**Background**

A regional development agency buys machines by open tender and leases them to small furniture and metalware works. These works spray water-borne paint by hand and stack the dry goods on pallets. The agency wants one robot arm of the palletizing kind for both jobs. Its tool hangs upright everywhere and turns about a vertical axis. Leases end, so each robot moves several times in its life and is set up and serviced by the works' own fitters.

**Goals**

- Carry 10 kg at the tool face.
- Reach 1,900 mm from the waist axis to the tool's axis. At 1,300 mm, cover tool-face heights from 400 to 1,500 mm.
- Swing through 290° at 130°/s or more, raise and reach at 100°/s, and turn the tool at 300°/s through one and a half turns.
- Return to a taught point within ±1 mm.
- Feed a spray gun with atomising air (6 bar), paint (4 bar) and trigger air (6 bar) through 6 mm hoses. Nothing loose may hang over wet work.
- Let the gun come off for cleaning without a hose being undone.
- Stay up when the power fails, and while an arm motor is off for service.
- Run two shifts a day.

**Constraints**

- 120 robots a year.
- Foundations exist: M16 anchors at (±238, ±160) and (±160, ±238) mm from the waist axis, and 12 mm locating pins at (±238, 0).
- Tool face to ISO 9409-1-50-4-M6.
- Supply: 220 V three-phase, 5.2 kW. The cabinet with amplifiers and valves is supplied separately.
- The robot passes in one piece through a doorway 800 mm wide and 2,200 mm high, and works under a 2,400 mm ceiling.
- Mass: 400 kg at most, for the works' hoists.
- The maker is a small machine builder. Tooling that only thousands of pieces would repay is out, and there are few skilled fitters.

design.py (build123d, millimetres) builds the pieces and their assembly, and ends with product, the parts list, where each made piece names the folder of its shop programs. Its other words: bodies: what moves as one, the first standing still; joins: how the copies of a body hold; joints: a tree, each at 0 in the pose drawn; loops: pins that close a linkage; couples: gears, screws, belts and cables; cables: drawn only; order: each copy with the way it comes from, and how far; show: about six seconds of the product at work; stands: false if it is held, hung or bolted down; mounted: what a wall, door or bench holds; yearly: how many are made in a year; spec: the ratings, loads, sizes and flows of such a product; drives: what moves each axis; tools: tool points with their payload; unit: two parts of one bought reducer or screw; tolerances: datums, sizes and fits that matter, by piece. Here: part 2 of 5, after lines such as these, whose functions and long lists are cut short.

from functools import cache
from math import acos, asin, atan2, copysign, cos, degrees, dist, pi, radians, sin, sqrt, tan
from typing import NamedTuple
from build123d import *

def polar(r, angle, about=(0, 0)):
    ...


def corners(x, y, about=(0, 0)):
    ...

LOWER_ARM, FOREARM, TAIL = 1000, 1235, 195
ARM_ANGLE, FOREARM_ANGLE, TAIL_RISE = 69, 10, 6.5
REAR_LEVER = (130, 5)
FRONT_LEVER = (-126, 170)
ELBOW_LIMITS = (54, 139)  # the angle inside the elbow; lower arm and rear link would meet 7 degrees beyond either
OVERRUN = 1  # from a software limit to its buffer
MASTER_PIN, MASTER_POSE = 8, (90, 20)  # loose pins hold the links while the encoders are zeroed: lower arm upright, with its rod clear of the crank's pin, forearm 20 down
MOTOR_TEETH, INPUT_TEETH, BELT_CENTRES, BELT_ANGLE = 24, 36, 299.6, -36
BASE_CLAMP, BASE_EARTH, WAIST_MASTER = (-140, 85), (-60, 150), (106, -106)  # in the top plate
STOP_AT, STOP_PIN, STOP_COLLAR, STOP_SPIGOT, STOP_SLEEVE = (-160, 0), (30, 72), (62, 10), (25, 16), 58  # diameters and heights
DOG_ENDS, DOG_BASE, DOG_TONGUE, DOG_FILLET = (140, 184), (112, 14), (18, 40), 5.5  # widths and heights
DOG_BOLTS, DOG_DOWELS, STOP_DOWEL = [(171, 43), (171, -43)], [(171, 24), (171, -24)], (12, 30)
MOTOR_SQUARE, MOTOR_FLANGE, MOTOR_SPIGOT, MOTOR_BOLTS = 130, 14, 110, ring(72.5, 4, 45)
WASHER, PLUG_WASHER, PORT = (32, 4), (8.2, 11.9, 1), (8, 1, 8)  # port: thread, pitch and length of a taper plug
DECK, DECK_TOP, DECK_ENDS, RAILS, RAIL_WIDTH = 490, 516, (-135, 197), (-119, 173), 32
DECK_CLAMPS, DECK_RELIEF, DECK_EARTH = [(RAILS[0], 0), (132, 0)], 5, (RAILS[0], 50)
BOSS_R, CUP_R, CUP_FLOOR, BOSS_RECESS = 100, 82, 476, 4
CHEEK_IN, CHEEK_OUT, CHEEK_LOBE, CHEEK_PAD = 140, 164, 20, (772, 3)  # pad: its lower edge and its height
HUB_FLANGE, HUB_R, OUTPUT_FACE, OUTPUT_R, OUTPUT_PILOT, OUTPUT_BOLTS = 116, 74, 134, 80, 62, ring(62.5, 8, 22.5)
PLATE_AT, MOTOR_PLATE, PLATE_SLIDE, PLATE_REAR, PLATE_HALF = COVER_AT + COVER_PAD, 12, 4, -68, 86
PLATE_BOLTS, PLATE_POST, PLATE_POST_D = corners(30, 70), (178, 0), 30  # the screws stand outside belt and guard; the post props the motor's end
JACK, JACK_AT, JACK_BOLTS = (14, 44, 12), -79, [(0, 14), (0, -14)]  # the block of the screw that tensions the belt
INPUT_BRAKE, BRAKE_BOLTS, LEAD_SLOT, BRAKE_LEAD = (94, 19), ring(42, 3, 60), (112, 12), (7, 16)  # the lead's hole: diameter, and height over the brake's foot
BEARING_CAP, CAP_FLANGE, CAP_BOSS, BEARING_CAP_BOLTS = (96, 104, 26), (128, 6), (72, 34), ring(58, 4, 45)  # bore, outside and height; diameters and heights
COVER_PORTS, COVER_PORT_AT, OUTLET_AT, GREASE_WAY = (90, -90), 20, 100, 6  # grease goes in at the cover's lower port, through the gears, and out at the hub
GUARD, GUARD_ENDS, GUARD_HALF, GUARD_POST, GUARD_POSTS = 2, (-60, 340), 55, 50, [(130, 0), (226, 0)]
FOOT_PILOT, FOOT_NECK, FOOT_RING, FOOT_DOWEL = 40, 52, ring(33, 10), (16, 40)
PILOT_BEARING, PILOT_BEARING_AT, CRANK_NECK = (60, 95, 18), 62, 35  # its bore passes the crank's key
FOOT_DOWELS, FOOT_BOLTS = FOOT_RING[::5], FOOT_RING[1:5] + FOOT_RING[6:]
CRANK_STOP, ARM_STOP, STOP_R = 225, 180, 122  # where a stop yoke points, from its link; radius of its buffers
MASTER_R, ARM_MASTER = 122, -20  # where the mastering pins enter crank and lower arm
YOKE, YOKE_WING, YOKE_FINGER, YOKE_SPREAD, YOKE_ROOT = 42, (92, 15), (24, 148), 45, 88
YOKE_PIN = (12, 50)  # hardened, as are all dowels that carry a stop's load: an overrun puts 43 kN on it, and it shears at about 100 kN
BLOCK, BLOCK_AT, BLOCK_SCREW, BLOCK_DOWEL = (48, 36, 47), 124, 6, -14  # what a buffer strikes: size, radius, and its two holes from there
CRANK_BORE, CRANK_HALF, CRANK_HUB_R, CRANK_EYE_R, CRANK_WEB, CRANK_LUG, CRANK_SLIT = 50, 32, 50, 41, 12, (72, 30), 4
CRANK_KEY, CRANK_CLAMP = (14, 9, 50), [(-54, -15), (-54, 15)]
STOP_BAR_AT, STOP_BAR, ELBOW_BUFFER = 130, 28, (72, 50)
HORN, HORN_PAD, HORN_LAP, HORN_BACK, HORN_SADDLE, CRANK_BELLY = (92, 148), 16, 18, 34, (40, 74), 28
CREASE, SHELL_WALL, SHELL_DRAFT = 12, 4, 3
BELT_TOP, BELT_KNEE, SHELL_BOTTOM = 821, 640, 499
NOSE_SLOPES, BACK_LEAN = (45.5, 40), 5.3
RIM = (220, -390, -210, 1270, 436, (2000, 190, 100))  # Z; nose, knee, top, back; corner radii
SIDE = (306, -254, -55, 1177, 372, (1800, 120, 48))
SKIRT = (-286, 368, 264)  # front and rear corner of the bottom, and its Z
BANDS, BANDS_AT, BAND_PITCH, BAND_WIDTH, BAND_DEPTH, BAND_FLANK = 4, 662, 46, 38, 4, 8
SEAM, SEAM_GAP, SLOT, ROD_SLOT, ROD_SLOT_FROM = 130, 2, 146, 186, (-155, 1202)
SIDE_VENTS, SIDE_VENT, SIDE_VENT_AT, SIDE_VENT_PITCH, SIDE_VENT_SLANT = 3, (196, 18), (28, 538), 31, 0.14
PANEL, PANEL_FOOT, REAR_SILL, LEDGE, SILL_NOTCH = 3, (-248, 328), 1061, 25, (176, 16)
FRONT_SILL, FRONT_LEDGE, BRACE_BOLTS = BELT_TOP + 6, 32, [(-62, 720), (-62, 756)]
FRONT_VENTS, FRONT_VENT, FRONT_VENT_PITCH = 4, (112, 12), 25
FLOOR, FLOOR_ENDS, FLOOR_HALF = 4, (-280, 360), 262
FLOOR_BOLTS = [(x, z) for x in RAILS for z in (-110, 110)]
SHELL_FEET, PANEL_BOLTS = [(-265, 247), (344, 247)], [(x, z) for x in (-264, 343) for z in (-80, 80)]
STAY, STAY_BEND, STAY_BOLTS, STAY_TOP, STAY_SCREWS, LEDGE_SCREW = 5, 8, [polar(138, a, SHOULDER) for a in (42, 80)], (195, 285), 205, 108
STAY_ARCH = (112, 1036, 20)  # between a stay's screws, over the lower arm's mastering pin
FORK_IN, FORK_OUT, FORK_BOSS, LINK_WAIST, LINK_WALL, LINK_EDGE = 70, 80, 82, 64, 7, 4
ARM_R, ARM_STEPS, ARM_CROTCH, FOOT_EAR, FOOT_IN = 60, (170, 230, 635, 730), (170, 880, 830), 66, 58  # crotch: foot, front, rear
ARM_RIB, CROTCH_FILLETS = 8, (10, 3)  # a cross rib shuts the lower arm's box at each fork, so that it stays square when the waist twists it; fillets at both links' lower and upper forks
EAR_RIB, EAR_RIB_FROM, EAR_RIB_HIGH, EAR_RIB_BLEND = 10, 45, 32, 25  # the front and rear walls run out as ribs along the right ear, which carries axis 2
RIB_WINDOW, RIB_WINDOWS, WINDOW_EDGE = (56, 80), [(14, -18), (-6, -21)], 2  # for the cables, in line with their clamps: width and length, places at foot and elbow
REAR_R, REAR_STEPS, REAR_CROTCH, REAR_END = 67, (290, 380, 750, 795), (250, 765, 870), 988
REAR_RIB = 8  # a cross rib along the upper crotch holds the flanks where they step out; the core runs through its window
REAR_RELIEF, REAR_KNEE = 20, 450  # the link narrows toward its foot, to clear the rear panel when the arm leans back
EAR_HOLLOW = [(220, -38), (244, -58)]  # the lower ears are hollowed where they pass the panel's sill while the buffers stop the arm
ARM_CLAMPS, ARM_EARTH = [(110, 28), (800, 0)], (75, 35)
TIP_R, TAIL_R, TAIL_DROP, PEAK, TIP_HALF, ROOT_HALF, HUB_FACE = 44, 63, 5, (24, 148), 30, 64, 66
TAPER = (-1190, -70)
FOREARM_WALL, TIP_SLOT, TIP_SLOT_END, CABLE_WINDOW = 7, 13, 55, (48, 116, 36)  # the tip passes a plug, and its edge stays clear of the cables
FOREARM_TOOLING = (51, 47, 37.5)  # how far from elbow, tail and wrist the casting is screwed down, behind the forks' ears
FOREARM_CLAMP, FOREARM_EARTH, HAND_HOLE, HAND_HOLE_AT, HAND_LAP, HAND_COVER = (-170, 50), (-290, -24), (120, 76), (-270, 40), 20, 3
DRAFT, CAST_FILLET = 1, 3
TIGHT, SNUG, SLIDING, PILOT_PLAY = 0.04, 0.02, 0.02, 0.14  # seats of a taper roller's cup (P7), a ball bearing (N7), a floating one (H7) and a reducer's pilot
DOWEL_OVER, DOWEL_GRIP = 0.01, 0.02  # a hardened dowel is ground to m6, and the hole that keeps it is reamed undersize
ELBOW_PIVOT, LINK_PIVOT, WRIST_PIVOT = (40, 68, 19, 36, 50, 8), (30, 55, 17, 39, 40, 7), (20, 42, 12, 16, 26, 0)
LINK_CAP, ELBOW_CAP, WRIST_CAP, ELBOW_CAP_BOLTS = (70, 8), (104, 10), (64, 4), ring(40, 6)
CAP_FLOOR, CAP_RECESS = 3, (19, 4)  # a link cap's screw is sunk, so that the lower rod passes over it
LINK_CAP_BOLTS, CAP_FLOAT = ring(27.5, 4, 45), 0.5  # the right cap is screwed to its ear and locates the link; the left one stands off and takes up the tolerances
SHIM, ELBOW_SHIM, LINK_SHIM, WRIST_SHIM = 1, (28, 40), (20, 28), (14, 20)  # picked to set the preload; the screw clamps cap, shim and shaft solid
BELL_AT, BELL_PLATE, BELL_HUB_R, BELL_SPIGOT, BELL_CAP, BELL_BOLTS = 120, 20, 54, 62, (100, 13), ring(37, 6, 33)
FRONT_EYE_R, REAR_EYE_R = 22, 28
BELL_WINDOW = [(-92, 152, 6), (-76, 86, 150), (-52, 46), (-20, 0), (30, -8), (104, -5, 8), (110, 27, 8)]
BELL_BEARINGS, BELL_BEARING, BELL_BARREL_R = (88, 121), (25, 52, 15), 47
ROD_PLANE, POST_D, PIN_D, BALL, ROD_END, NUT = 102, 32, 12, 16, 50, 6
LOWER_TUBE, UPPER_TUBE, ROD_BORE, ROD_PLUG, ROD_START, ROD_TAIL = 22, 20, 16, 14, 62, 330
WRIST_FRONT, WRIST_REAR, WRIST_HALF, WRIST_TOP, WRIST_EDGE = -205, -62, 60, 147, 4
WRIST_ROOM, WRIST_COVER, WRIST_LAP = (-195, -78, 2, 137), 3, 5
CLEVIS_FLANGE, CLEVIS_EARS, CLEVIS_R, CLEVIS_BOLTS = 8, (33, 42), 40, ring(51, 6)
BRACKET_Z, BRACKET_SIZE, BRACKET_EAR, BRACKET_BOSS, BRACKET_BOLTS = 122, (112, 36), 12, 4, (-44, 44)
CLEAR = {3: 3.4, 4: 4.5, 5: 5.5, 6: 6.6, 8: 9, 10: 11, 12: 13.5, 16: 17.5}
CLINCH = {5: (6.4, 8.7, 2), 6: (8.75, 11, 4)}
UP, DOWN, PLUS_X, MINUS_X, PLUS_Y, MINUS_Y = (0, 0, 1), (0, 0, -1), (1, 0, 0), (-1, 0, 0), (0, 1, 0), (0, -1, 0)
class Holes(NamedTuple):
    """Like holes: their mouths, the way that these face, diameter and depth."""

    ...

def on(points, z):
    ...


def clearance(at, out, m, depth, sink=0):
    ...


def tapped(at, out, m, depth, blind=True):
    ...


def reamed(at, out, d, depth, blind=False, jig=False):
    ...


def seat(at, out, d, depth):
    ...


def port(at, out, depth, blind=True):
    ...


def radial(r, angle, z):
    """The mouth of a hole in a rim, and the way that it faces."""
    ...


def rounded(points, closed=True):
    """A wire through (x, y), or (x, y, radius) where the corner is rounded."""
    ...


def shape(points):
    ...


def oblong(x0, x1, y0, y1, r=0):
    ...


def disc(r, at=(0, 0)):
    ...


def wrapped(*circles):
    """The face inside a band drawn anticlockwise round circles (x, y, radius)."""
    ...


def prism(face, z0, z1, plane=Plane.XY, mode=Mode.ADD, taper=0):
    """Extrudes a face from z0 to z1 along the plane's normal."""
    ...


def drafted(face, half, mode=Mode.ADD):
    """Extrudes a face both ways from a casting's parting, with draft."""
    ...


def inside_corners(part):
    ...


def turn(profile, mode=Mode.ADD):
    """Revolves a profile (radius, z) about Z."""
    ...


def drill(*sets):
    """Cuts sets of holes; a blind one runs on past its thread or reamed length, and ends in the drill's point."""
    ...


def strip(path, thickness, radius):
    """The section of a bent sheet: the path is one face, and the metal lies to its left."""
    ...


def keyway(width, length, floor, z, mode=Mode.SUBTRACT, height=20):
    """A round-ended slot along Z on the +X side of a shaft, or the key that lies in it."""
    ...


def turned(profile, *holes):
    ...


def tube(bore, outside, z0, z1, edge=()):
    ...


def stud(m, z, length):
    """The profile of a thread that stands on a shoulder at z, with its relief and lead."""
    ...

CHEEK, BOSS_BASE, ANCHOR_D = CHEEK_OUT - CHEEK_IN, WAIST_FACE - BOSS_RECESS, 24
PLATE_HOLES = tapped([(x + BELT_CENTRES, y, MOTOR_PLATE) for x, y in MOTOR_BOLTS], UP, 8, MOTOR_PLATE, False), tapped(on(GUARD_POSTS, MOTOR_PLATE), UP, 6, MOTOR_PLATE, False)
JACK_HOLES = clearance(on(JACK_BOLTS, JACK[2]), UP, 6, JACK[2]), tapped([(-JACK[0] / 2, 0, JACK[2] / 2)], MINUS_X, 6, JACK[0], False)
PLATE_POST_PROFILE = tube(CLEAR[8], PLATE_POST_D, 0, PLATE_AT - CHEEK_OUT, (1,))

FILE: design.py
def make_motor_plate(holes=PLATE_HOLES):
    half = MOTOR_SQUARE / 2 + 3
    with BuildPart() as plate:
        with BuildSketch():
            add(both_sides([(PLATE_REAR, PLATE_HALF, 16), (PLATE_POST[0] / 2, PLATE_HALF, 60), (PLATE_POST[0], half, 60), (BELT_CENTRES + half, half, 16)]))
            SlotCenterToCenter(2 * PLATE_SLIDE, BEARING_CAP[1] + 2, mode=Mode.SUBTRACT)
            SlotCenterPoint((LEAD_SLOT[0] / 2, 0), (LEAD_SLOT[0], 0), LEAD_SLOT[1], mode=Mode.SUBTRACT)  # for the brake's lead
            with Locations([*PLATE_BOLTS, PLATE_POST]):
                SlotCenterToCenter(2 * PLATE_SLIDE, CLEAR[8], mode=Mode.SUBTRACT)
            with Locations((BELT_CENTRES, 0)):
                Circle(MOTOR_SPIGOT / 2 + 0.25, mode=Mode.SUBTRACT)
        extrude(amount=MOTOR_PLATE)
        drill(*holes)
    return plate.part


def make_plate_post():
    return turned(PLATE_POST_PROFILE)


def make_jack_block(holes=JACK_HOLES):
    with BuildPart() as block:
        with BuildSketch():
            RectangleRounded(*JACK[:2], 2)
        extrude(amount=JACK[2])
        drill(*holes)
    return block.part


def make_belt_guard():
    """A folded tray over belt and pulleys; z = 0 on the motor plate."""
    (x0, x1), top, corner = GUARD_ENDS, GUARD_POST + GUARD, 2 * GUARD + 0.5
    with BuildPart() as guard:
        prism(strip([(GUARD_HALF, 1), (GUARD_HALF, top), (-GUARD_HALF, top), (-GUARD_HALF, 1)], GUARD, GUARD), x0 + corner, x1 - corner, Plane.YZ)
        prism(strip([(x1, 1), (x1, top), (x0, top), (x0, 1)], GUARD, GUARD), corner - GUARD_HALF, GUARD_HALF - corner, Plane.XZ)
        drill(clearance(on(GUARD_POSTS, top), UP, 6, GUARD))
    return guard.part


OUTPUT_FLANGE = [(HUB_R, HUB_FLANGE, 1), (HUB_R, OUTPUT_FACE, 1), (OUTPUT_PILOT / 2 - 0.01, OUTPUT_FACE), (OUTPUT_PILOT / 2 - 0.01, OUTPUT_FACE + 4, 1), (0, OUTPUT_FACE + 4)]
OUTPUT_HOLES = clearance(on(OUTPUT_BOLTS, HUB_FLANGE), DOWN, 10, OUTPUT_FACE - HUB_FLANGE, 10.5)
ARM_HUB = [(0, FORK_BOSS - 8), (FOOT_PILOT / 2 - 0.01, FORK_BOSS - 8, 1), (FOOT_PILOT / 2 - 0.01, FORK_BOSS), (FOOT_NECK, FORK_BOSS, 1), (FOOT_NECK, HUB_FLANGE, 1), *OUTPUT_FLANGE]
HUB_HOLES = {"foot screws": tapped(on(FOOT_BOLTS, FORK_BOSS), DOWN, 10, 21), "dowels": reamed(on(FOOT_DOWELS, FORK_BOSS), DOWN, FOOT_DOWEL[0] - DOWEL_GRIP, FOOT_DOWEL[1] / 2 + 1, True, jig=True)}
PILOT_SEAT_R = PILOT_BEARING[0] / 2 - 0.02  # slides into the pilot bearing, so that nothing is pressed through its balls
CRANK_SHAFT = [(0, -CRANK_HALF), (CRANK_BORE / 2 - 0.02, -CRANK_HALF, 2), (CRANK_BORE / 2 - 0.02, CRANK_HALF), (PILOT_SEAT_R, CRANK_HALF, 1), (PILOT_SEAT_R, FORK_BOSS - 1), (CRANK_NECK, FORK_BOSS - 1, 0.5),
               (CRANK_NECK, HUB_FLANGE, 4), *OUTPUT_FLANGE]
CRANK_KEY_FLOOR, YOKE_AT, FLANGE_MIDDLE = CRANK_BORE / 2 - 5.5, OUTPUT_FACE - YOKE, (HUB_FLANGE + OUTPUT_FACE) / 2


def hub_holes(angle, neck):
    """A hub's two threads and dowel hole for the stop yoke, and the grease's way out of the reducer: its port, then the bores."""
    mouth = radial(neck, angle - 90, OUTLET_AT)
    return [*(tapped(*radial(HUB_R, a, FLANGE_MIDDLE), 10, 20) for a in (angle + YOKE_SPREAD, angle - YOKE_SPREAD)), reamed(*radial(HUB_R, angle, FLANGE_MIDDLE), YOKE_PIN[0], YOKE_PIN[1] / 2 + 1, True, jig=True),
            port(*mouth, PORT[2] + 2), Holes(*mouth, GREASE_WAY, neck + 3, blind=True, jig=True), Holes([(0, 0, OUTPUT_FACE + 4)], UP, GREASE_WAY, OUTPUT_FACE + 7 - OUTLET_AT, blind=True, jig=True)]


HUB_RIMS = [hub_holes(CRANK_STOP, CRANK_NECK), hub_holes(ARM_STOP, FOOT_NECK)]
YOKE_HOLES = [clearance(*radial(YOKE_WING[0], a, FLANGE_MIDDLE - YOKE_AT), 10, YOKE_WING[0] - HUB_R + 1) for a in (YOKE_SPREAD, -YOKE_SPREAD)]
YOKE_DOWEL = reamed([(HUB_R - 0.5, 0, FLANGE_MIDDLE - YOKE_AT)], MINUS_X, YOKE_PIN[0] - DOWEL_GRIP, YOKE_PIN[1] / 2 + 0.5, True, jig=True)  # it carries the stop's torque
YOKE_THREAD = tapped([(STOP_R, YOKE_FINGER[0] / 2, YOKE / 2)], PLUS_Y, 10, YOKE_FINGER[0], False)
BLOCK_HOLES = {"screw": tapped([(BLOCK_SCREW, 0, 0)], DOWN, 16, 30), "dowel": reamed([(BLOCK_DOWEL, 0, 0)], DOWN, STOP_DOWEL[0] - DOWEL_GRIP, STOP_DOWEL[1] / 2, True)}


def yoke_outline():
    (flat, half), (width, reach) = YOKE_WING, YOKE_FINGER
    wing = [polar(side, YOKE_SPREAD + 90, polar(r, YOKE_SPREAD)) for r, side in ((HUB_R - 10, half), (flat, half), (flat, -half))]
    return (both_sides([wing[0], (*wing[1], 3), (*wing[2], 10), (YOKE_ROOT, width / 2, 8.5), (reach, width / 2, 4)]) - disc(HUB_R)).face()


def make_stop_yoke():
    """A saddle on an output flange, whose finger carries a buffer on each side."""
    with BuildPart() as yoke:
        prism(yoke_outline(), 0, YOKE)
        drill(*YOKE_HOLES, YOKE_DOWEL, YOKE_THREAD)
    return yoke.part


def make_stop_block():
    with BuildPart() as block:
        with BuildSketch():
            Rectangle(*BLOCK[:2])
        extrude(amount=BLOCK[2])
        drill(*BLOCK_HOLES.values())
    return block.part


def make_arm_hub():  # its face on the reducer takes liquid sealant, as does the crank shaft's
    with BuildPart() as hub:
        turn(ARM_HUB)
        drill(OUTPUT_HOLES, *HUB_HOLES.values(), *HUB_RIMS[1])
    return hub.part


def make_crank_shaft():
    with BuildPart() as shaft:
        turn(CRANK_SHAFT)
        keyway(CRANK_KEY[0], CRANK_KEY[2], CRANK_KEY_FLOOR, 0)
        drill(OUTPUT_HOLES, *HUB_RIMS[0])
    return shaft.part


def pivot_seats(at, pivot, face):
    """The two bearing seats of a pivot, and the bore between their shoulders."""
    bore, outside, width, station, sleeve, seal = pivot
    return [seat([(*at, s * face)], (0, 0, s), outside - (TIGHT if seal else SNUG), face - station) for s in (1, -1)] + [Holes([(*at, station)], UP, outside - (8 if seal else 5), 2 * station)]


CRANK_HOLES = {
    "shaft bore": seat([(0, 0, CRANK_HALF)], UP, CRANK_BORE, 2 * CRANK_HALF),
    "clamp screws": clearance([(-CRANK_LUG[1], y, z) for y, z in CRANK_CLAMP], MINUS_X, 12, CRANK_LUG[1], 3),
    "clamp threads": tapped([(0, y, z) for y, z in CRANK_CLAMP], MINUS_X, 12, CRANK_LUG[1], False),
    "mastering pin": reamed([(MASTER_R, 0, CRANK_WEB)], UP, MASTER_PIN, 2 * CRANK_WEB),
}
CRANK_SEATS, CRANK_KEYWAY = pivot_seats((TAIL, 0), LINK_PIVOT, HUB_FACE), CRANK_BORE / 2 + 3.8


def on_horn(k, r, behind):
    """A point behind the radial face of the horn that stops the elbow's closing (0) or opening (1)."""
    s = 2 * k - 1
    angle = ELBOW_LIMITS[k] - TAIL_RISE + s * (OVERRUN + degrees(asin(ELBOW_BUFFER[0] / 2 / STOP_BAR_AT)))
    return polar(behind, angle + s * 90, polar(r, angle))


def crank_casting(stock=0):
    (root, tip), (x, y) = HORN, HORN_SADDLE
    closing, opening = [[on_horn(k, r, HORN_PAD / 2) for r in (tip - HORN_LAP, root + HORN_LAP)] for k in (0, 1)]
    with BuildPart() as crank:
        drafted(shape([(TAIL, 4 - CRANK_EYE_R), (TAIL, CRANK_EYE_R - 14), *closing, (x, y, 40), (-x, y, 40), *opening[::-1], (*on_horn(1, tip - HORN_LAP, HORN_BACK), 10), (0, -CRANK_BELLY)]), CRANK_WEB)
        for k in (0, 1):
            drafted(shape([(*on_horn(k, r, behind), 5) for r, behind in ((root, 0), (tip, 0), (tip, HORN_PAD), (root, HORN_PAD))]), ELBOW_BUFFER[1] / 2)
        drafted(disc(CRANK_HUB_R), CRANK_HALF + stock)
        drafted(oblong(-CRANK_LUG[1], CRANK_LUG[1], -CRANK_LUG[0], 0, 8), CRANK_HALF + stock)
        drafted(disc(CRANK_EYE_R, (TAIL, 0)), HUB_FACE + stock)
        fillet(inside_corners(crank.part), CAST_FILLET)
    return crank.part


def make_crank():
    with BuildPart() as crank:
        add(crank_casting())
        drill(*CRANK_HOLES.values(), *CRANK_SEATS)
        prism(oblong(0, CRANK_KEYWAY, -CRANK_KEY[0] / 2, CRANK_KEY[0] / 2), -CRANK_HALF, CRANK_HALF, mode=Mode.SUBTRACT)
        prism(oblong(-CRANK_SLIT / 2, CRANK_SLIT / 2, -CRANK_LUG[0] - 1, 0), -CRANK_HALF, CRANK_HALF, mode=Mode.SUBTRACT)
    return crank.part


# ---------------------------------------------------------------- Links
def both_sides(widths):
    """A plan that is symmetric about the middle plane, from rows (x, half width, corner radius)."""
    return shape([*widths, *((p[0], -p[1], *p[2:]) for p in widths[::-1])])


def side_edges(part):
    """The edges between a link's two sides and its rim."""
    rim = {e for face in part.faces() if abs(face.normal_at().Z) < 0.5 for e in face.edges()}
    return [e for face in part.faces() if abs(face.normal_at().Z) > 0.5 for e in face.edges() if e in rim]


@cache
def link_body(radius, steps, end=LOWER_ARM, relief=0):
    """A box link that is wider at both forks, without the bosses round its pivots."""
    back = [(*at, 0) for at in (*EAR_HOLLOW, (REAR_KNEE, -radius))] * bool(relief)
    with BuildPart() as link:
        drafted(wrapped((0, relief / 2, radius - relief / 2), *back, (end, 0, radius)), FORK_OUT + 5)
        widths = [(-100, FORK_OUT), *((x, z, 30) for x, z in zip(steps, (FORK_OUT, LINK_WAIST, LINK_WAIST, FORK_OUT))), (LOWER_ARM + 100, FORK_OUT)]
        prism(both_sides(widths), -100, 100, Plane.XZ, Mode.INTERSECT)
        fillet(side_edges(link.part), LINK_EDGE)
    return link.part


def link_mouths(radius, crotch, reach=30):
    """Side view of the two open forks, out to reach beyond the link."""
    foot, front, rear = crotch
    slope, r = (front - rear) / 2 / radius, radius + reach
    return oblong(-r, foot, -r, r), shape([((front + rear) / 2 - slope * r, -r), (LOWER_ARM + r, -r), (LOWER_ARM + r, r), ((front + rear) / 2 + slope * r, r)])


def link_plan(steps, foot):
    """The width inside a link, from fork to fork."""
    inner = LINK_WAIST - LINK_WALL
    return both_sides([(-200, foot), (steps[0] + 3, foot, 30), (steps[1] + 3, inner, 30), (steps[2] - 3, inner, 30), (steps[3] - 3, FORK_IN, 30), (LOWER_ARM + 200, FORK_IN)])


def link_hollow(box, radius, steps, crotch, foot):
    """The inside of a link: its box and its two forks, with their fillets."""
    with BuildPart() as inside:
        for room, r in zip((box, *link_mouths(radius, crotch)), (CAST_FILLET, *CROTCH_FILLETS)):
            with BuildPart() as hollow:
                drafted(room, FORK_OUT)
                prism(link_plan(steps, foot), -200, 200, Plane.XZ, Mode.INTERSECT)
                fillet(side_edges(hollow.part), r)
    return inside.part


@cache
def link_core(radius, steps, crotch, foot, relief):
    """The hollow of the rear link with its two forks; it reaches the upper one through the window of a cross rib."""
    (_, front, rear), deep = crotch, radius - LINK_WALL
    middle, slope = (front + rear) / 2, (front - rear) / 2 / radius
    end = middle - REAR_RIB * sqrt(1 + slope**2)
    box = shape([(0, relief - deep), (REAR_KNEE, -deep), *((end + slope * y, y, 2 * CAST_FILLET) for y in (-deep, deep)), (0, deep)])
    with BuildPart() as core:
        add(link_hollow(box, radius, steps, crotch, foot))
        with BuildSketch(Plane((middle, 0, 0), x_dir=(slope, 1, 0), z_dir=(1, -slope, 0))):
            SlotOverall(*RIB_WINDOW[::-1], rotation=90)
        extrude(amount=2 * REAR_RIB, both=True)
        fillet(core.edges(Select.NEW), WINDOW_EDGE)
    return core.part


def bosses(spots, z0, z1, mode=Mode.ADD):
    for x, y, r in spots:
        for s in (1, -1):
            prism(disc(r + 0.3, (x, y)), s * z0, s * z1, mode=mode, taper=3)


def through_fork(x, d):
    return [seat([(x, 0, s * FORK_BOSS)], (0, 0, s), d, FORK_BOSS) for s in (1, -1)]


ARM_BOSSES, REAR_BOSSES = [(0, 0, 53), (LOWER_ARM, 0, 53)], [(x, 0, LINK_CAP[0] / 2 + 1) for x in (0, LOWER_ARM)]
REAR_CORE = (REAR_R, REAR_STEPS, REAR_CROTCH, FORK_IN, REAR_RELIEF)

ARM_HOLES = {
    "pilot bearing": seat([(0, 0, FORK_BOSS)], UP, PILOT_BEARING[1] - SNUG, FORK_BOSS - PILOT_BEARING_AT),
    "pilot shoulder": Holes([(0, 0, FORK_BOSS)], UP, PILOT_BEARING[1] - 6, FORK_BOSS),
    "stop bar": reamed([(STOP_BAR_AT, 0, FORK_OUT)], UP, STOP_BAR, 2 * FORK_OUT),
    "mastering pin": reamed([(*polar(MASTER_R, ARM_MASTER), -FORK_OUT)], DOWN, MASTER_PIN, FORK_OUT - FOOT_EAR),
    "hub pilot": seat([(0, 0, -FORK_BOSS)], DOWN, FOOT_PILOT, FORK_BOSS),
    "hub screws": clearance(on(FOOT_BOLTS, -FOOT_IN), UP, 10, FORK_BOSS - FOOT_IN, 2),
    "cap screws": tapped([(x + LOWER_ARM, y, -FORK_BOSS) for x, y in ELBOW_CAP_BOLTS], DOWN, 6, FORK_BOSS - FORK_IN, False),
    "dowels": reamed(on(FOOT_DOWELS, -FOOT_IN), UP, FOOT_DOWEL[0], FORK_BOSS - FOOT_IN),  # they carry the torque of axis 2, and are reamed in line with the hub's
    "cable clamps": clearance(on(ARM_CLAMPS, -FORK_OUT), DOWN, 6, FORK_OUT - FOOT_EAR),
    "earth": tapped([(*ARM_EARTH, -FORK_OUT)], DOWN, 5, FORK_OUT - FOOT_EAR, False),
}


def ear_ribs():
    """Two ribs on the rims of the lower arm's right ear, which rise from the boss and sweep into the crotch."""
    foot, inner = ARM_CROTCH[0], ARM_R - EAR_RIB
    ramp = [(0, -FOOT_EAR), (EAR_RIB_FROM, -FOOT_EAR, EAR_RIB_BLEND), (foot, EAR_RIB_HIGH - FOOT_EAR, EAR_RIB_BLEND), (foot, 0)]
    with BuildPart() as ribs:
        prism(shape([*ramp, (foot + ARM_RIB, 0), (foot + ARM_RIB, -FORK_IN), (0, -FORK_IN)]), -ARM_R, ARM_R, Plane.XZ)
        prism(oblong(-inner, inner, -FOOT_EAR, FOOT_EAR, CAST_FILLET), 0, foot + ARM_RIB, Plane.YZ, Mode.SUBTRACT)
        add(link_body(ARM_R, ARM_STEPS), mode=Mode.INTERSECT)
    return ribs.part


@cache
def lower_arm_core():
    """The box between the two cross ribs, joined to the forks through the ribs' windows."""
    (foot, front, rear), deep = ARM_CROTCH, ARM_R - LINK_WALL
    middle, slope = (front + rear) / 2, (front - rear) / 2 / ARM_R
    start, end = foot + ARM_RIB, middle - ARM_RIB * sqrt(1 + slope**2)
    box = shape([(x, y, 2 * CAST_FILLET) for x, y in ((start, -deep), (end - slope * deep, -deep), (end + slope * deep, deep), (start, deep))])
    with BuildPart() as core:
        add(link_hollow(box, ARM_R, ARM_STEPS, ARM_CROTCH, FOOT_EAR))
        for x, at in zip((foot, middle), RIB_WINDOWS):
            with BuildSketch(Plane.YZ.offset(x)), Locations(at):
                SlotOverall(*RIB_WINDOW[::-1], rotation=90)
            extrude(amount=RIB_WINDOW[0] / 2, both=True)
            fillet(core.edges(Select.NEW), WINDOW_EDGE)
        bosses(ARM_BOSSES[:1], FOOT_EAR + 1, FOOT_IN, Mode.SUBTRACT)
        add(ear_ribs(), mode=Mode.SUBTRACT)
    return core.part


def make_lower_arm():
    with BuildPart() as arm:
        add(link_body(ARM_R, ARM_STEPS))
        bosses(ARM_BOSSES, FORK_OUT - 1, FORK_BOSS)
        add(lower_arm_core(), mode=Mode.SUBTRACT)
        drill(*ARM_HOLES.values(), *through_fork(LOWER_ARM, ELBOW_PIVOT[4]))
    return arm.part


REAR_HOLES = tapped([(x + u, v, -FORK_BOSS) for x in (0, LOWER_ARM) for u, v in LINK_CAP_BOLTS], DOWN, 5, FORK_BOSS - FORK_IN, False)


def make_rear_link():
    with BuildPart() as link:
        add(link_body(REAR_R, REAR_STEPS, REAR_END, REAR_RELIEF))
        bosses(REAR_BOSSES, FORK_OUT - 1, FORK_BOSS)
        add(link_core(*REAR_CORE), mode=Mode.SUBTRACT)
        drill(*through_fork(0, LINK_PIVOT[4]), *through_fork(LOWER_ARM, LINK_PIVOT[4]), REAR_HOLES)
    return link.part


TIP, TAIL_EYE = (-FOREARM, 0), polar(TAIL, TAIL_RISE)
FOREARM_SEATS = {"elbow": pivot_seats((0, 0), ELBOW_PIVOT, HUB_FACE), "tail": pivot_seats(TAIL_EYE, LINK_PIVOT, HUB_FACE), "wrist": pivot_seats(TIP, WRIST_PIVOT, TIP_HALF + 1)}
FOREARM_BOSSES, TIP_BOSS = [(0, 0, 40), (*TAIL_EYE, 36)], (*TIP, 30)


def belly(x):
    return -TIP_R + (x + FOREARM) * (TAIL_EYE[1] - TAIL_DROP - TAIL_R + TIP_R) / (FOREARM + TAIL_EYE[0])


FLANK = (ROOT_HALF - TIP_HALF + 1) / (TAPER[1] - TAPER[0])
CLAMP_SEAT, HAND_SEAT, EARTH_SEAT = [Pos(*at, (TAPER[1] - at[0]) * FLANK - ROOT_HALF) * Rot(0, degrees(atan2(FLANK, 1)), 0) for at in (FOREARM_CLAMP, HAND_HOLE_AT, FOREARM_EARTH)]  # on the right flank
HAND_BOLTS = corners((HAND_HOLE[0] + HAND_LAP) / 2, (HAND_HOLE[1] + HAND_LAP) / 2)
FOREARM_HOLES = {
    "cable clamp": clearance([tuple(CLAMP_SEAT.position)], tuple(-Plane(CLAMP_SEAT).z_dir), 6, FOREARM_WALL + 1),
    "cover screws": tapped([tuple((HAND_SEAT * Pos(*at)).position) for at in HAND_BOLTS], tuple(-Plane(HAND_SEAT).z_dir), 5, FOREARM_WALL + 1, False),
    "earth": tapped([tuple(EARTH_SEAT.position)], tuple(-Plane(EARTH_SEAT).z_dir), 5, FOREARM_WALL + 1, False),
}
ROOT_SCREWS, TIP_SCREWS = [polar(FOREARM_TOOLING[0], 120), polar(FOREARM_TOOLING[1], 180, TAIL_EYE)], [polar(FOREARM_TOOLING[2], a, TIP) for a in (170, 230)]
FOREARM_TOOLING_HOLES = [clearance(on(at, s * half), (0, 0, s), m, depth) for s in (1, -1)
                         for at, half, m, depth in ((ROOT_SCREWS, ROOT_HALF, 8, FOREARM_WALL + 1), (TIP_SCREWS, TIP_HALF - 1, 5, TIP_HALF - TIP_SLOT))]


def forearm_outline(inset=0):
    return wrapped((*TIP, TIP_R - inset), (TAIL_EYE[0], TAIL_EYE[1] - TAIL_DROP, TAIL_R - inset), (PEAK[0], PEAK[1] - 20, 20 - inset))


@cache
def forearm_body():
    with BuildPart() as body:
        drafted(forearm_outline(), ROOT_HALF + 5)
        prism(both_sides([(-FOREARM - 100, TIP_HALF - 1), (TAPER[0], TIP_HALF - 1, 300), (TAPER[1], ROOT_HALF, 300), (400, ROOT_HALF)]), -200, 200, Plane.XZ, Mode.INTERSECT)
        fillet(side_edges(body.part), 3)
    return body.part


@cache
def forearm_core(reach=30):
    """The forearm's hollow round its two hubs, with the cable window and the split tip."""
    wall, (x0, x1, half) = FOREARM_WALL, CABLE_WINDOW
    with BuildPart() as core:
        hollow = (forearm_outline(wall) - wrapped((0, 0, 41), (0, -60, 41))).face()
        drafted(hollow.fillet_2d(8, [v for v in hollow.vertices() if abs(v.X) < 50 and v.Y < -20]), ROOT_HALF)
        prism(disc(36, TAIL_EYE), -ROOT_HALF, ROOT_HALF, mode=Mode.SUBTRACT)
        widths = [(-FOREARM - 100, TIP_SLOT), (TAPER[0] - 5, TIP_SLOT, 20), (TAPER[0] + 35, TIP_HALF - wall, 20), (TAPER[1], ROOT_HALF - wall, 300), (400, ROOT_HALF - wall)]
        prism(both_sides(widths), -200, 200, Plane.XZ, Mode.INTERSECT)
        fillet(side_edges(core.part), CAST_FILLET)
        drafted(oblong(x0, x1, -TIP_R - reach, 0, 8), half)
        drafted(oblong(-FOREARM - TIP_R - reach, -FOREARM + TIP_SLOT_END, -TIP_R - reach, TIP_R + reach), TIP_SLOT)
    return core.part


def hand_hole():
    (w, h), (x, y) = HAND_HOLE, HAND_HOLE_AT
    return oblong(x - w / 2, x + w / 2, y - h / 2, y + h / 2, 24)


def make_forearm_cover():  # over the hand hole, through which the cables are led round the elbow's hub and clamped
    with BuildPart() as cover:
        with BuildSketch():
            RectangleRounded(HAND_HOLE[0] + 2 * HAND_LAP, HAND_HOLE[1] + 2 * HAND_LAP, 10)
        extrude(amount=HAND_COVER)
        drill(clearance(on(HAND_BOLTS, HAND_COVER), UP, 5, HAND_COVER))
    return cover.part


def make_forearm():
    with BuildPart() as arm:
        add(forearm_body())
        bosses(FOREARM_BOSSES, ROOT_HALF - 1, HUB_FACE)
        bosses([TIP_BOSS], TIP_HALF - 2, TIP_HALF + 1)
        add(forearm_core(), mode=Mode.SUBTRACT)
        prism(hand_hole(), 0, -ROOT_HALF, mode=Mode.SUBTRACT)
        drill(*(hole for seats in FOREARM_SEATS.values() for hole in seats), *FOREARM_HOLES.values(), *FOREARM_TOOLING_HOLES)
    return arm.part


def pivot_shaft(pivot, half):
    return [(0, -half), (pivot[0] / 2, -half, 1), (pivot[0] / 2, half, 1), (0, half)]


def pivot_cap(pivot, face, size, m, recess=(), gap=0):
    """A cap on a fork: its sleeve sits in the ear, carries the shaft and preloads the bearing; z = 0 at the ear."""
    bore, outside, width, station, sleeve, seal = pivot
    end, hole, top = station + width - face, CLEAR[m] / 2, size[1]
    mouth = [(recess[0] / 2, top), (recess[0] / 2, top - recess[1]), (hole, top - recess[1])] if recess else [(hole, top)]
    return [(bore / 2 + 0.01, end, 0.5), (sleeve / 2, end, 0.5), (sleeve / 2, gap), (size[0] / 2, gap), (size[0] / 2, top, 1.5), *mouth, (hole, -CAP_FLOOR), (bore / 2 + 0.01, -CAP_FLOOR)]


def shaft_ends(z0, z1, m0, m1):
    return [tapped([(0, 0, z0)], DOWN, m0, 2.25 * m0), tapped([(0, 0, z1)], UP, m1, 2.25 * m1)]


LINK_HALF, WRIST_SHAFT_HALF, BELL_END = FORK_BOSS - CAP_FLOOR - SHIM, CLEVIS_EARS[1] - CAP_FLOOR - SHIM, BELL_BEARINGS[1] + BELL_BEARING[2]
LINK_SHAFT, LINK_SHAFT_HOLES = pivot_shaft(LINK_PIVOT, LINK_HALF), shaft_ends(-LINK_HALF, LINK_HALF, 10, 10)
WRIST_SHAFT, WRIST_SHAFT_HOLES = pivot_shaft(WRIST_PIVOT, WRIST_SHAFT_HALF), shaft_ends(-WRIST_SHAFT_HALF, WRIST_SHAFT_HALF, 8, 8)
ELBOW_RING = ELBOW_PIVOT[3] + ELBOW_PIVOT[2]
ELBOW_SHAFT = [(0, -LINK_HALF), (ELBOW_PIVOT[0] / 2, -LINK_HALF, 1), (ELBOW_PIVOT[0] / 2, ELBOW_RING), (ELBOW_PIVOT[4] / 2, ELBOW_RING, 1), (ELBOW_PIVOT[4] / 2, FORK_BOSS), (31, FORK_BOSS),
               (31, FORK_BOSS + 4, 0.5), (15.5, FORK_BOSS + 4), (15.5, BELL_BEARINGS[0]), (BELL_BEARING[0] / 2, BELL_BEARINGS[0]), (BELL_BEARING[0] / 2, BELL_END - 1, 1), (0, BELL_END - 1)]
ELBOW_SHAFT_HOLES = shaft_ends(-LINK_HALF, BELL_END - 1, 10, 8)
LINK_CAP_PROFILE, FIXED_CAP_PROFILE = [pivot_cap(LINK_PIVOT, FORK_BOSS, LINK_CAP, 10, CAP_RECESS, gap) for gap in (CAP_FLOAT, 0)]
ELBOW_CAP_PROFILE = pivot_cap(ELBOW_PIVOT, FORK_BOSS, ELBOW_CAP, 10)
WRIST_CAP_PROFILE = pivot_cap(WRIST_PIVOT, CLEVIS_EARS[1], WRIST_CAP, 8)
ELBOW_CAP_HOLES = clearance(on(ELBOW_CAP_BOLTS, ELBOW_CAP[1]), UP, 6, ELBOW_CAP[1], 6)
FIXED_CAP_HOLES = clearance(on(LINK_CAP_BOLTS, LINK_CAP[1]), UP, 5, LINK_CAP[1], 5)
STOP_BAR_HALF = FORK_OUT + 0.5
STOP_BAR_PROFILE, STOP_BAR_HOLES = pivot_shaft([STOP_BAR - 0.04], STOP_BAR_HALF), shaft_ends(-STOP_BAR_HALF, STOP_BAR_HALF, 8, 8)


def make_link_shaft():
    return turned(LINK_SHAFT, *LINK_SHAFT_HOLES)


def make_link_cap():
    return turned(LINK_CAP_PROFILE)


def make_fixed_cap():
    return turned(FIXED_CAP_PROFILE, FIXED_CAP_HOLES)


def make_stop_bar():
    return turned(STOP_BAR_PROFILE, *STOP_BAR_HOLES)


def make_elbow_shaft():
    return turned(ELBOW_SHAFT, *ELBOW_SHAFT_HOLES)


def make_elbow_cap():
    return turned(ELBOW_CAP_PROFILE, ELBOW_CAP_HOLES)


def make_wrist_shaft():
    return turned(WRIST_SHAFT, *WRIST_SHAFT_HOLES)


def make_wrist_cap():
    return turned(WRIST_CAP_PROFILE)


# ---------------------------------------------------------------- Levelling linkage
BELL_HOLES = {
    "hub": seat([(0, 0, BELL_PLATE)], UP, BELL_SPIGOT, BELL_PLATE),
    "rod pins": reamed(on([FRONT_LEVER, REAR_LEVER], BELL_PLATE), UP, PIN_D, BELL_PLATE),
    "cap screws": clearance(on(BELL_BOLTS, BELL_PLATE), UP, 6, BELL_PLATE),
}
BELL_BACK, BELL_SEAT, BELL_SHOULDERS = BELL_BEARINGS[0] - 1 - BELL_AT, (BELL_BEARING[1] - SNUG) / 2, (BELL_BEARINGS[0] + BELL_BEARING[2] - BELL_AT, BELL_BEARINGS[1] - BELL_AT)
BELL_HUB = [(BELL_SEAT, BELL_BACK, 0.5), (BELL_BARREL_R, BELL_BACK, 2), (BELL_BARREL_R, 0), (BELL_SPIGOT / 2 - 0.01, 0), (BELL_SPIGOT / 2 - 0.01, BELL_PLATE - 1, 1), (BELL_SEAT, BELL_PLATE - 1, 0.5),
            (BELL_SEAT, BELL_SHOULDERS[1]), (23, BELL_SHOULDERS[1]), (23, BELL_SHOULDERS[0]), (BELL_SEAT, BELL_SHOULDERS[0])]
BELL_HUB_HOLES = tapped(on(BELL_BOLTS, 0), UP, 6, 16)
BELL_CAP_PROFILE = [(0, 7), (24, 7), (24, 0), (BELL_CAP[0] / 2, 0), (BELL_CAP[0] / 2, BELL_CAP[1], 2), (0, BELL_CAP[1])]
BELL_CAP_HOLES = clearance(on(BELL_BOLTS, BELL_CAP[1]), UP, 6, BELL_CAP[1], 5)
BELL_SPACER = tube(BELL_BEARING[0] + 0.3, 31, 0, BELL_SHOULDERS[1] - BELL_SHOULDERS[0])
POST, SPACER = BELL_AT - BALL / 2, BELL_AT - ROD_PLANE - BALL / 2
PIN_R, PIN_HEAD, PIN_THREAD = PIN_D / 2 - 0.01, 4, 12
BALL_END = [(PIN_R, 0), (PIN_R, BALL - 4, 0.5), *stud(10, BALL - 4, PIN_THREAD)]  # the shank stops inside the ball, and the M10 end takes a nut
ROD_POST = [(0, -POST), (POST_D / 2, -POST, 0.5), (POST_D / 2, -8), (8, -2), (8, 0), *BALL_END]
POST_HOLE, POST_FLATS = tapped([(0, 0, -POST)], DOWN, 10, 22), (27, -20)  # flats for a spanner
PIN_SOCKET = Holes([(0, 0, -PIN_HEAD)], DOWN, 6, 6, blind=True)  # for a hexagon key
ROD_SPACER = [(PIN_D / 2 + 0.25, 0), (8, 0), (8, 2), (13, 6), (13, SPACER), (PIN_D / 2 + 0.25, SPACER)]


def bell_crank_outline():
    window = shape(BELL_WINDOW) - disc(BELL_HUB_R)
    return (wrapped((0, 0, BELL_HUB_R), (*REAR_LEVER, REAR_EYE_R), (*FRONT_LEVER, FRONT_EYE_R)) - window).face()


def make_bell_crank():
    with BuildPart() as crank:
        prism(bell_crank_outline(), 0, BELL_PLATE)
        drill(*BELL_HOLES.values())
    return crank.part


def make_bell_hub():
    return turned(BELL_HUB, BELL_HUB_HOLES)


def make_bell_cap():
    return turned(BELL_CAP_PROFILE, BELL_CAP_HOLES)


def make_bell_spacer():
    return turned(BELL_SPACER)


def make_rod_post():
    with BuildPart() as post:
        turn(ROD_POST)
        drill(POST_HOLE)
        for s in (1, -1):
            prism(oblong(-POST_D, POST_D, s * POST_FLATS[0] / 2, s * POST_D), POST_FLATS[1], 0, mode=Mode.SUBTRACT)
    return post.part


def make_rod_spacer():
    return turned(ROD_SPACER)


def rod_pin(head, grip, shoulder=()):
    """A pin for a ball joint, from under its head."""
    return [(0, -PIN_HEAD), (head / 2, -PIN_HEAD, 1), (head / 2, 0), *(shoulder or [(PIN_R, 0)]), *((r, z + grip, *edge) for r, z, *edge in BALL_END[1:])]


ANCHOR_POST = CHEEK_OUT - ROD_PLANE - BALL / 2
REAR_PIN_PROFILE, WRIST_PIN_PROFILE = rod_pin(34, BELL_PLATE + SPACER), rod_pin(24, BRACKET_EAR + BRACKET_BOSS)
POST_STUD = 22
FRONT_PIN_PROFILE = [(0, -PIN_HEAD), (14, -PIN_HEAD, 1), (14, 0), (PIN_R, 0), (PIN_R, BELL_PLATE - 3, 0.5), *stud(10, BELL_PLATE - 3, POST_STUD)]
ANCHOR_PIN_PROFILE = rod_pin(32, ANCHOR_POST, [(ANCHOR_D / 2 + 0.02, 0), (ANCHOR_D / 2 + 0.02, ANCHOR_POST - 8), (8, ANCHOR_POST - 2), (8, ANCHOR_POST), (PIN_R, ANCHOR_POST)])


def socketed(profile):
    with BuildPart() as pin:
        turn(profile)
        drill(PIN_SOCKET)
        prism(hexagon(PIN_SOCKET.d), -PIN_HEAD, PIN_SOCKET.depth - PIN_HEAD, mode=Mode.SUBTRACT)
    return pin.part


def make_front_pin():
    return socketed(FRONT_PIN_PROFILE)


def make_rear_pin():
    return socketed(REAR_PIN_PROFILE)


def make_wrist_pin():
    return socketed(WRIST_PIN_PROFILE)


def make_anchor_pin():
    return turned(ANCHOR_PIN_PROFILE)


PLUG_STUD = 30  # right-hand at the bell crank and left-hand at the far end, so that turning a rod sets its length
PLUG_SPIGOT = (ROD_BORE / 2 - 0.15, 14)


def rod_plug(d, length):
    r, end = PLUG_SPIGOT[0], -length - PLUG_SPIGOT[1]
    return [(0, end), (r, end, 1), (r, -length), (d / 2, -length), (d / 2, 0, 1), *stud(12, 0, PLUG_STUD)]


PLUG_PROFILE, TAIL_PROFILE = rod_plug(LOWER_TUBE, ROD_PLUG), rod_plug(ROD_BORE, ROD_TAIL)
LOWER_ROD, UPPER_ROD = LOWER_ARM - 2 * ROD_START - ROD_PLUG - ROD_TAIL, FOREARM - 2 * (ROD_START + ROD_PLUG)


def make_rod_plug():
    return turned(PLUG_PROFILE)


def make_left_plug():
    return turned(PLUG_PROFILE)


def make_rod_tail():
    return turned(TAIL_PROFILE)


def make_lower_rod():
    return turned(tube(ROD_BORE, LOWER_TUBE, 0, LOWER_ROD))


def make_upper_rod():
    return turned(tube(ROD_BORE, UPPER_TUBE, 0, UPPER_ROD))


# ---------------------------------------------------------------- Shell
SHELL_ROOT, SHELL_LEAN = 100, tan(radians(SHELL_DRAFT))
FLARE = (RIM[0] - SHELL_ROOT) * SHELL_LEAN
ROOT = (SHELL_ROOT, RIM[1] - 1.4 * FLARE, RIM[2] - 0.7 * FLARE, RIM[3] + FLARE, RIM[4] + FLARE, tuple(r + FLARE for r in RIM[5]))
SHELL_PLAN = [(row[1], row[0]) for row in (ROOT, RIM, SIDE)] + [(row[4], row[0]) for row in (SIDE, RIM, ROOT)]
BELT_CORNERS, SKIRT_CORNERS = [Vector(x, BELT_KNEE, z) for x, z in SHELL_PLAN], [Vector(x, SHELL_BOTTOM, SKIRT[2]) for x in SKIRT[:2]]


def crown(z, nose, knee, top, back, radii):
    """The shell's outline above its belt: up the nose, over the top and down the back."""
    knee_y = BELT_TOP + (knee - nose) * tan(radians(NOSE_SLOPES[0]))
    brow, nape = knee + (top - knee_y) / tan(radians(NOSE_SLOPES[1])), back - (top - BELT_TOP) * tan(radians(BACK_LEAN))
    return rounded([(nose, BELT_TOP), (knee, knee_y, radii[0]), (brow, top, radii[1]), (nape, top, radii[2]), (back, BELT_TOP)], False).moved(Pos(0, 0, z))


def facet(a, b, c):
    """A plane of the skirt, facing inward."""
    normal = (b - a).cross(c - a)
    return Plane(a, z_dir=normal if normal.Y > 0 else -normal)


SKIRT_PLANES = [facet(a, b, SKIRT_CORNERS[k // 3]) for k, (a, b) in enumerate(zip(BELT_CORNERS, BELT_CORNERS[1:]))] + [facet(*SKIRT_CORNERS, SKIRT_CORNERS[0] - Vector(0, SHELL_LEAN, 1))]


def plan_at(y, points=SHELL_PLAN):
    return Wire.make_polygon([(x, y, z) for x, z in points])


@cache
def shell_facets():
    crowns = [crown(*row) for row in (ROOT, RIM, SIDE)]
    faces = [Face(Wire.make_polygon([a @ 0, a @ 1, b @ 1, b @ 0])) if a.geom_type == GeomType.LINE else Face.make_surface_from_curves(a, b)
             for inner, outer in zip(crowns, crowns[1:]) for a, b in zip(inner.edges(), outer.edges())]
    faces += [Face(Wire([*w.edges(), Edge.make_line(w @ 1, w @ 0)])) for w in (crowns[0], crowns[-1])]
    with BuildPart() as facets:
        extrude(Face(plan_at(BELT_TOP)), BELT_TOP - SHELL_BOTTOM + 20, MINUS_Y)
        for plane in SKIRT_PLANES:
            split(bisect_by=plane)
        add(Solid(Shell([*faces, Face(plan_at(BELT_TOP))])))
    return facets.part.solid()


@cache
def shell_form(skin):
    """The solid within a skin at that distance from the creases' centres, with the four sunk bands, which run out before the seam."""
    run_out = [(x + (BAND_DEPTH + 2) * (z == SHELL_ROOT) * (1 if x > 0 else -1), z) for x, z in SHELL_PLAN]
    wide = [(x + 3 * (z == SHELL_ROOT) * (1 if x > 0 else -1), z) for x, z in SHELL_PLAN]
    sections = [plan_at(SHELL_BOTTOM - 50).offset_2d(skin + 1)]
    spread = (CREASE - skin) * tan(atan2(BAND_DEPTH, BAND_FLANK) / 2)  # keeps the wall even on the flanks
    flank = [(BAND_WIDTH / 2 + spread - 2, wide, 0.8), (BAND_WIDTH / 2 + spread - BAND_FLANK, run_out, BAND_DEPTH)]  # from a band's middle; plan; depth
    land = lambda y: plan_at(y, wide).offset_2d(skin + 0.4 - spread / 5)
    for y in range(BANDS_AT, BANDS_AT + BANDS * BAND_PITCH, BAND_PITCH):
        sections += [land(y - BAND_PITCH / 2), *(plan_at(y + s * half, plan).offset_2d(skin - depth) for s in (-1, 1) for half, plan, depth in flank[::-s])]
    sections.append(land(y + BAND_PITCH / 2))
    with BuildPart() as form:
        add(shell_facets().offset_3d(None, skin, kind=Kind.ARC))
        add(Solid.make_loft([*sections, plan_at(RIM[3] + 50).offset_2d(skin + 1)], ruled=True), mode=Mode.INTERSECT)
    return form.part


def rim_at(z, skin=CREASE):
    """Nose, top, back and bottom of the shell's skin at that Z."""
    flare = (RIM[0] - z) * SHELL_LEAN
    return RIM[1] - 1.4 * flare - skin, RIM[3] + flare + skin, RIM[4] + flare + skin, SHELL_BOTTOM - (SKIRT[2] - z) * SHELL_LEAN - skin


def side_vents():
    (w, h), (x, y) = SIDE_VENT, SIDE_VENT_AT
    return [shape([(x + i * w / 2 + SIDE_VENT_SLANT * v, y + v, 3.2) for i, v in ((-1, k - h / 2), (1, k - h / 2), (1, k + h / 2), (-1, k + h / 2))])
            for k in range(0, SIDE_VENTS * SIDE_VENT_PITCH, SIDE_VENT_PITCH)]


def shell_trims(left):
    """Where the rim is cut back, and to which Z: the slot in the nose, and on the left the wider one for the rod."""
    slot = [(shape([(-500, FRONT_SILL), (ROD_SLOT_FROM[0] + 200, FRONT_SILL), (500, REAR_SILL + 300), (-500, REAR_SILL + 300)]), SLOT)]
    return slot + [(shape([(ROD_SLOT_FROM[0], 1000), (300, 1000), (300, ROD_SLOT_FROM[1]), (500, ROD_SLOT_FROM[1]), (500, 1400), (ROD_SLOT_FROM[0], 1400)]), ROD_SLOT)] * left


def shell_holes(s, depth=0, d=CLEAR[6]):
    """The screws of a shell half, two from below and two from above, at a depth under its skin."""
    below, above = [(0, way * cos(radians(SHELL_DRAFT)), s * sin(radians(SHELL_DRAFT))) for way in (-1, 1)]
    feet = [Vector(x, rim_at(z)[3], s * z) - Vector(below) * depth for x, z in SHELL_FEET]
    tops = [Vector(x, rim_at(STAY_SCREWS)[1], s * STAY_SCREWS) - Vector(above) * depth for x in (STAY_TOP[0] + 18, STAY_TOP[1] - 18)]
    return [Holes([tuple(p) for p in at], out, d, SHELL_WALL + 1) for at, out in ((feet, below), (tops, above))]


@cache
def shell_half(left):
    with BuildPart() as half:
        add(shell_form(CREASE))
        add(shell_form(CREASE - SHELL_WALL), mode=Mode.SUBTRACT)
        prism(oblong(-500, 500, 400, 1400), 0, SEAM, mode=Mode.SUBTRACT)
        for outline, z in shell_trims(left):
            prism(outline, 0, z, mode=Mode.SUBTRACT)
        for vent in side_vents():
            prism(vent, SKIRT[2], SIDE[0] + 2 * CREASE, mode=Mode.SUBTRACT)
        drill(*shell_holes(1))
    return half.part


def make_left_shell():
    return shell_half(True)


def make_right_shell():
    return shell_half(False).mirror(Plane.XY)


FLOOR_UNDER, PANEL_HALF = DECK - FLOOR, SEAM - SEAM_GAP
FLOOR_KNEE = SKIRT[2] - (SHELL_BOTTOM - CREASE + SHELL_WALL - FLOOR_UNDER) / SHELL_LEAN


def skirt_line(plane, y):
    """X of the skirt's skin at the seam."""
    return plane.origin.X - (CREASE + plane.z_dir.Y * (y - plane.origin.Y) + plane.z_dir.Z * (SEAM - plane.origin.Z)) / plane.z_dir.X


def panel_path(plane, x):
    """A panel's foot, heel and knee, on its outer face."""
    y = FLOOR_UNDER - PANEL
    heel, slope = skirt_line(plane, y), skirt_line(plane, y + 1) - skirt_line(plane, y)
    return [(PANEL_FOOT[x > 0], y), (heel, y), (x, y + (x - heel) / slope)]


NOSE, _, BACK, _ = rim_at(SEAM)
SILL_X = BACK - (REAR_SILL - BELT_TOP) * tan(radians(BACK_LEAN))
FRONT_PATH = [(NOSE + FRONT_LEDGE, FRONT_SILL), (NOSE, FRONT_SILL), *panel_path(SKIRT_PLANES[0], NOSE)[::-1]]
REAR_PATH = [*panel_path(SKIRT_PLANES[4], BACK), (BACK, BELT_TOP), (SILL_X, REAR_SILL), (SILL_X - LEDGE, REAR_SILL)]
LEDGE_BOLTS, SILL_BOLTS = [[(x, z) for z in (LEDGE_SCREW, -LEDGE_SCREW)] for x in (SILL_X - 17, NOSE + 22)]


def flat_holes(points, y, d, depth):
    return Holes([(x, y, z) for x, z in points], PLUS_Y, d, depth)


def make_front_panel():
    with BuildPart() as panel:
        prism(strip(FRONT_PATH, PANEL, 4), -PANEL_HALF, PANEL_HALF)
        knee = Vector(FRONT_PATH[2])
        for end, first in ((FRONT_PATH[1], 26), (FRONT_PATH[3], 30)):
            along = (Vector(end) - knee).normalized()
            with BuildSketch(Plane(knee, x_dir=UP, z_dir=Vector(UP).cross(along))):
                with Locations([(FRONT_VENT[0] / 2 + 2, first + k * FRONT_VENT_PITCH) for k in range(FRONT_VENTS)]):
                    SlotOverall(*FRONT_VENT)
            extrude(amount=2 * PANEL, both=True, mode=Mode.SUBTRACT)
        drill(flat_holes(PANEL_BOLTS[:2], FLOOR_UNDER, CLINCH[5][0], PANEL), flat_holes(SILL_BOLTS, FRONT_SILL, CLEAR[5], PANEL))
    return panel.part


def make_rear_panel():
    with BuildPart() as panel:
        prism(strip(REAR_PATH, PANEL, 4), -PANEL_HALF, PANEL_HALF)
        notch = oblong(-2 * LEDGE, 5, -SILL_NOTCH[1], 10).moved(Pos(SILL_X, REAR_SILL) * Rot(0, 0, BACK_LEAN))  # the rear link leans in here
        prism(notch, -SILL_NOTCH[0] / 2, SILL_NOTCH[0] / 2, mode=Mode.SUBTRACT)
        drill(flat_holes(PANEL_BOLTS[2:], FLOOR_UNDER, CLEAR[5], PANEL), flat_holes(LEDGE_BOLTS, REAR_SILL, CLEAR[5], PANEL))
    return panel.part

def make_shell_floor():
    wing = (FLOOR_HALF, FLOOR_UNDER + (FLOOR_HALF - FLOOR_KNEE) * SHELL_LEAN)
    with BuildPart() as floor:
        prism(strip([(-wing[0], wing[1]), (-FLOOR_KNEE, FLOOR_UNDER), (FLOOR_KNEE, FLOOR_UNDER), wing], FLOOR, 6), -FLOOR_ENDS[1], -FLOOR_ENDS[0], Plane.ZY)
        prism(oblong(DECK_CLAMPS[1][0] - 8, DOG_ENDS[1] + 3, -DOG_BASE[0] / 2 - 3, DOG_BASE[0] / 2 + 3, 4), -DECK, -FLOOR_UNDER, Plane.XZ, Mode.SUBTRACT)
        drill(flat_holes([(0, 0)], DECK, 2 * BOSS_R + 4, FLOOR), flat_holes(FLOOR_BOLTS, DECK, CLEAR[8], FLOOR), flat_holes([(STOP_AT[0] - 8, 0)], DECK, STOP_COLLAR[0] + 8, FLOOR),
              flat_holes([DECK_CLAMPS[0], (WAIST_MASTER[0], -WAIST_MASTER[1])], DECK, 14, FLOOR), flat_holes(PANEL_BOLTS[:2], DECK, CLEAR[5], FLOOR), flat_holes(PANEL_BOLTS[2:], DECK, CLINCH[5][0], FLOOR),
              *(shell_holes(s, SHELL_WALL, CLINCH[6][0])[0] for s in (1, -1)))
    return floor.part


def make_left_stay():
    top, tab, (a, b) = lambda z: rim_at(z, CREASE - SHELL_WALL)[1], REAR_SILL - PANEL, STAY_BOLTS
    root, tab_x = top(CHEEK_OUT) - 20, (SILL_X - 40, SILL_X - 8)
    with BuildPart() as stay:
        prism(shape([(a[0] + 2, a[1] - 18, 8), (tab_x[1], tab - 60, 8), (tab_x[1], tab - 15), (tab_x[0], tab - 15), (tab_x[0] - 20, tab - 22), (235, tab - 12, 25), (STAY_TOP[1], root - 20), (STAY_TOP[1], root),
                     (STAY_TOP[0], root), (b[0] - 22, b[1] - 14, 10), STAY_ARCH]), CHEEK_OUT, CHEEK_OUT + STAY)
        prism(strip([(STAY_SCREWS + 15, top(STAY_SCREWS + 15)), (CHEEK_OUT, top(CHEEK_OUT)), (CHEEK_OUT, root)], STAY, STAY_BEND), -STAY_TOP[1], -STAY_TOP[0], Plane.ZY)
        prism(strip([(CHEEK_OUT + STAY, tab - 15), (CHEEK_OUT + STAY, tab), (LEDGE_SCREW - 14, tab)], STAY, STAY_BEND), -tab_x[1], -tab_x[0], Plane.ZY)
        drill(clearance(on(STAY_BOLTS, CHEEK_OUT + STAY), UP, 8, STAY), shell_holes(1, SHELL_WALL, CLINCH[6][0])[1], flat_holes(LEDGE_BOLTS[:1], tab, CLINCH[5][0], STAY))
    return stay.part


def make_right_stay():
    return make_left_stay().mirror(Plane.XY)


def make_left_brace():
    """Holds the top of the front panel off the turret's cheek."""
    tab, (x0, x1), (a, b) = FRONT_SILL - PANEL, (NOSE + 11, NOSE + 43), BRACE_BOLTS
    with BuildPart() as brace:
        prism(shape([(x0, tab - 15), (x0, tab - 55, 8), (a[0] + 14, a[1] - 16, 8), (b[0] + 14, b[1] + 14, 8), (x1, tab - 15)]), CHEEK_IN - STAY, CHEEK_IN)
        prism(strip([(CHEEK_IN, tab - 15), (CHEEK_IN, tab), (LEDGE_SCREW - 14, tab)], STAY, STAY_BEND), -x1, -x0, Plane.ZY)
        drill(clearance(on(BRACE_BOLTS, CHEEK_IN), UP, 8, STAY), flat_holes(SILL_BOLTS[:1], tab, CLINCH[5][0], STAY))
    return brace.part


def make_right_brace():
    return make_left_brace().mirror(Plane.XY)


# ---------------------------------------------------------------- Wrist
def across(points, x, z=0):
    """Points (y, z) on a face that is square to X."""
    return [(x, u, v + z) for u, v in points]


WRIST_COVER_BOLTS = [(x, z) for x in (WRIST_ROOM[0] + 5, WRIST_ROOM[1] - 5) for z in (WRIST_ROOM[2] + 5, WRIST_ROOM[3] - 5)]
COVER_SEAT, ROOM_FLOOR = WRIST_HALF - WRIST_COVER, 22 - WRIST_HALF
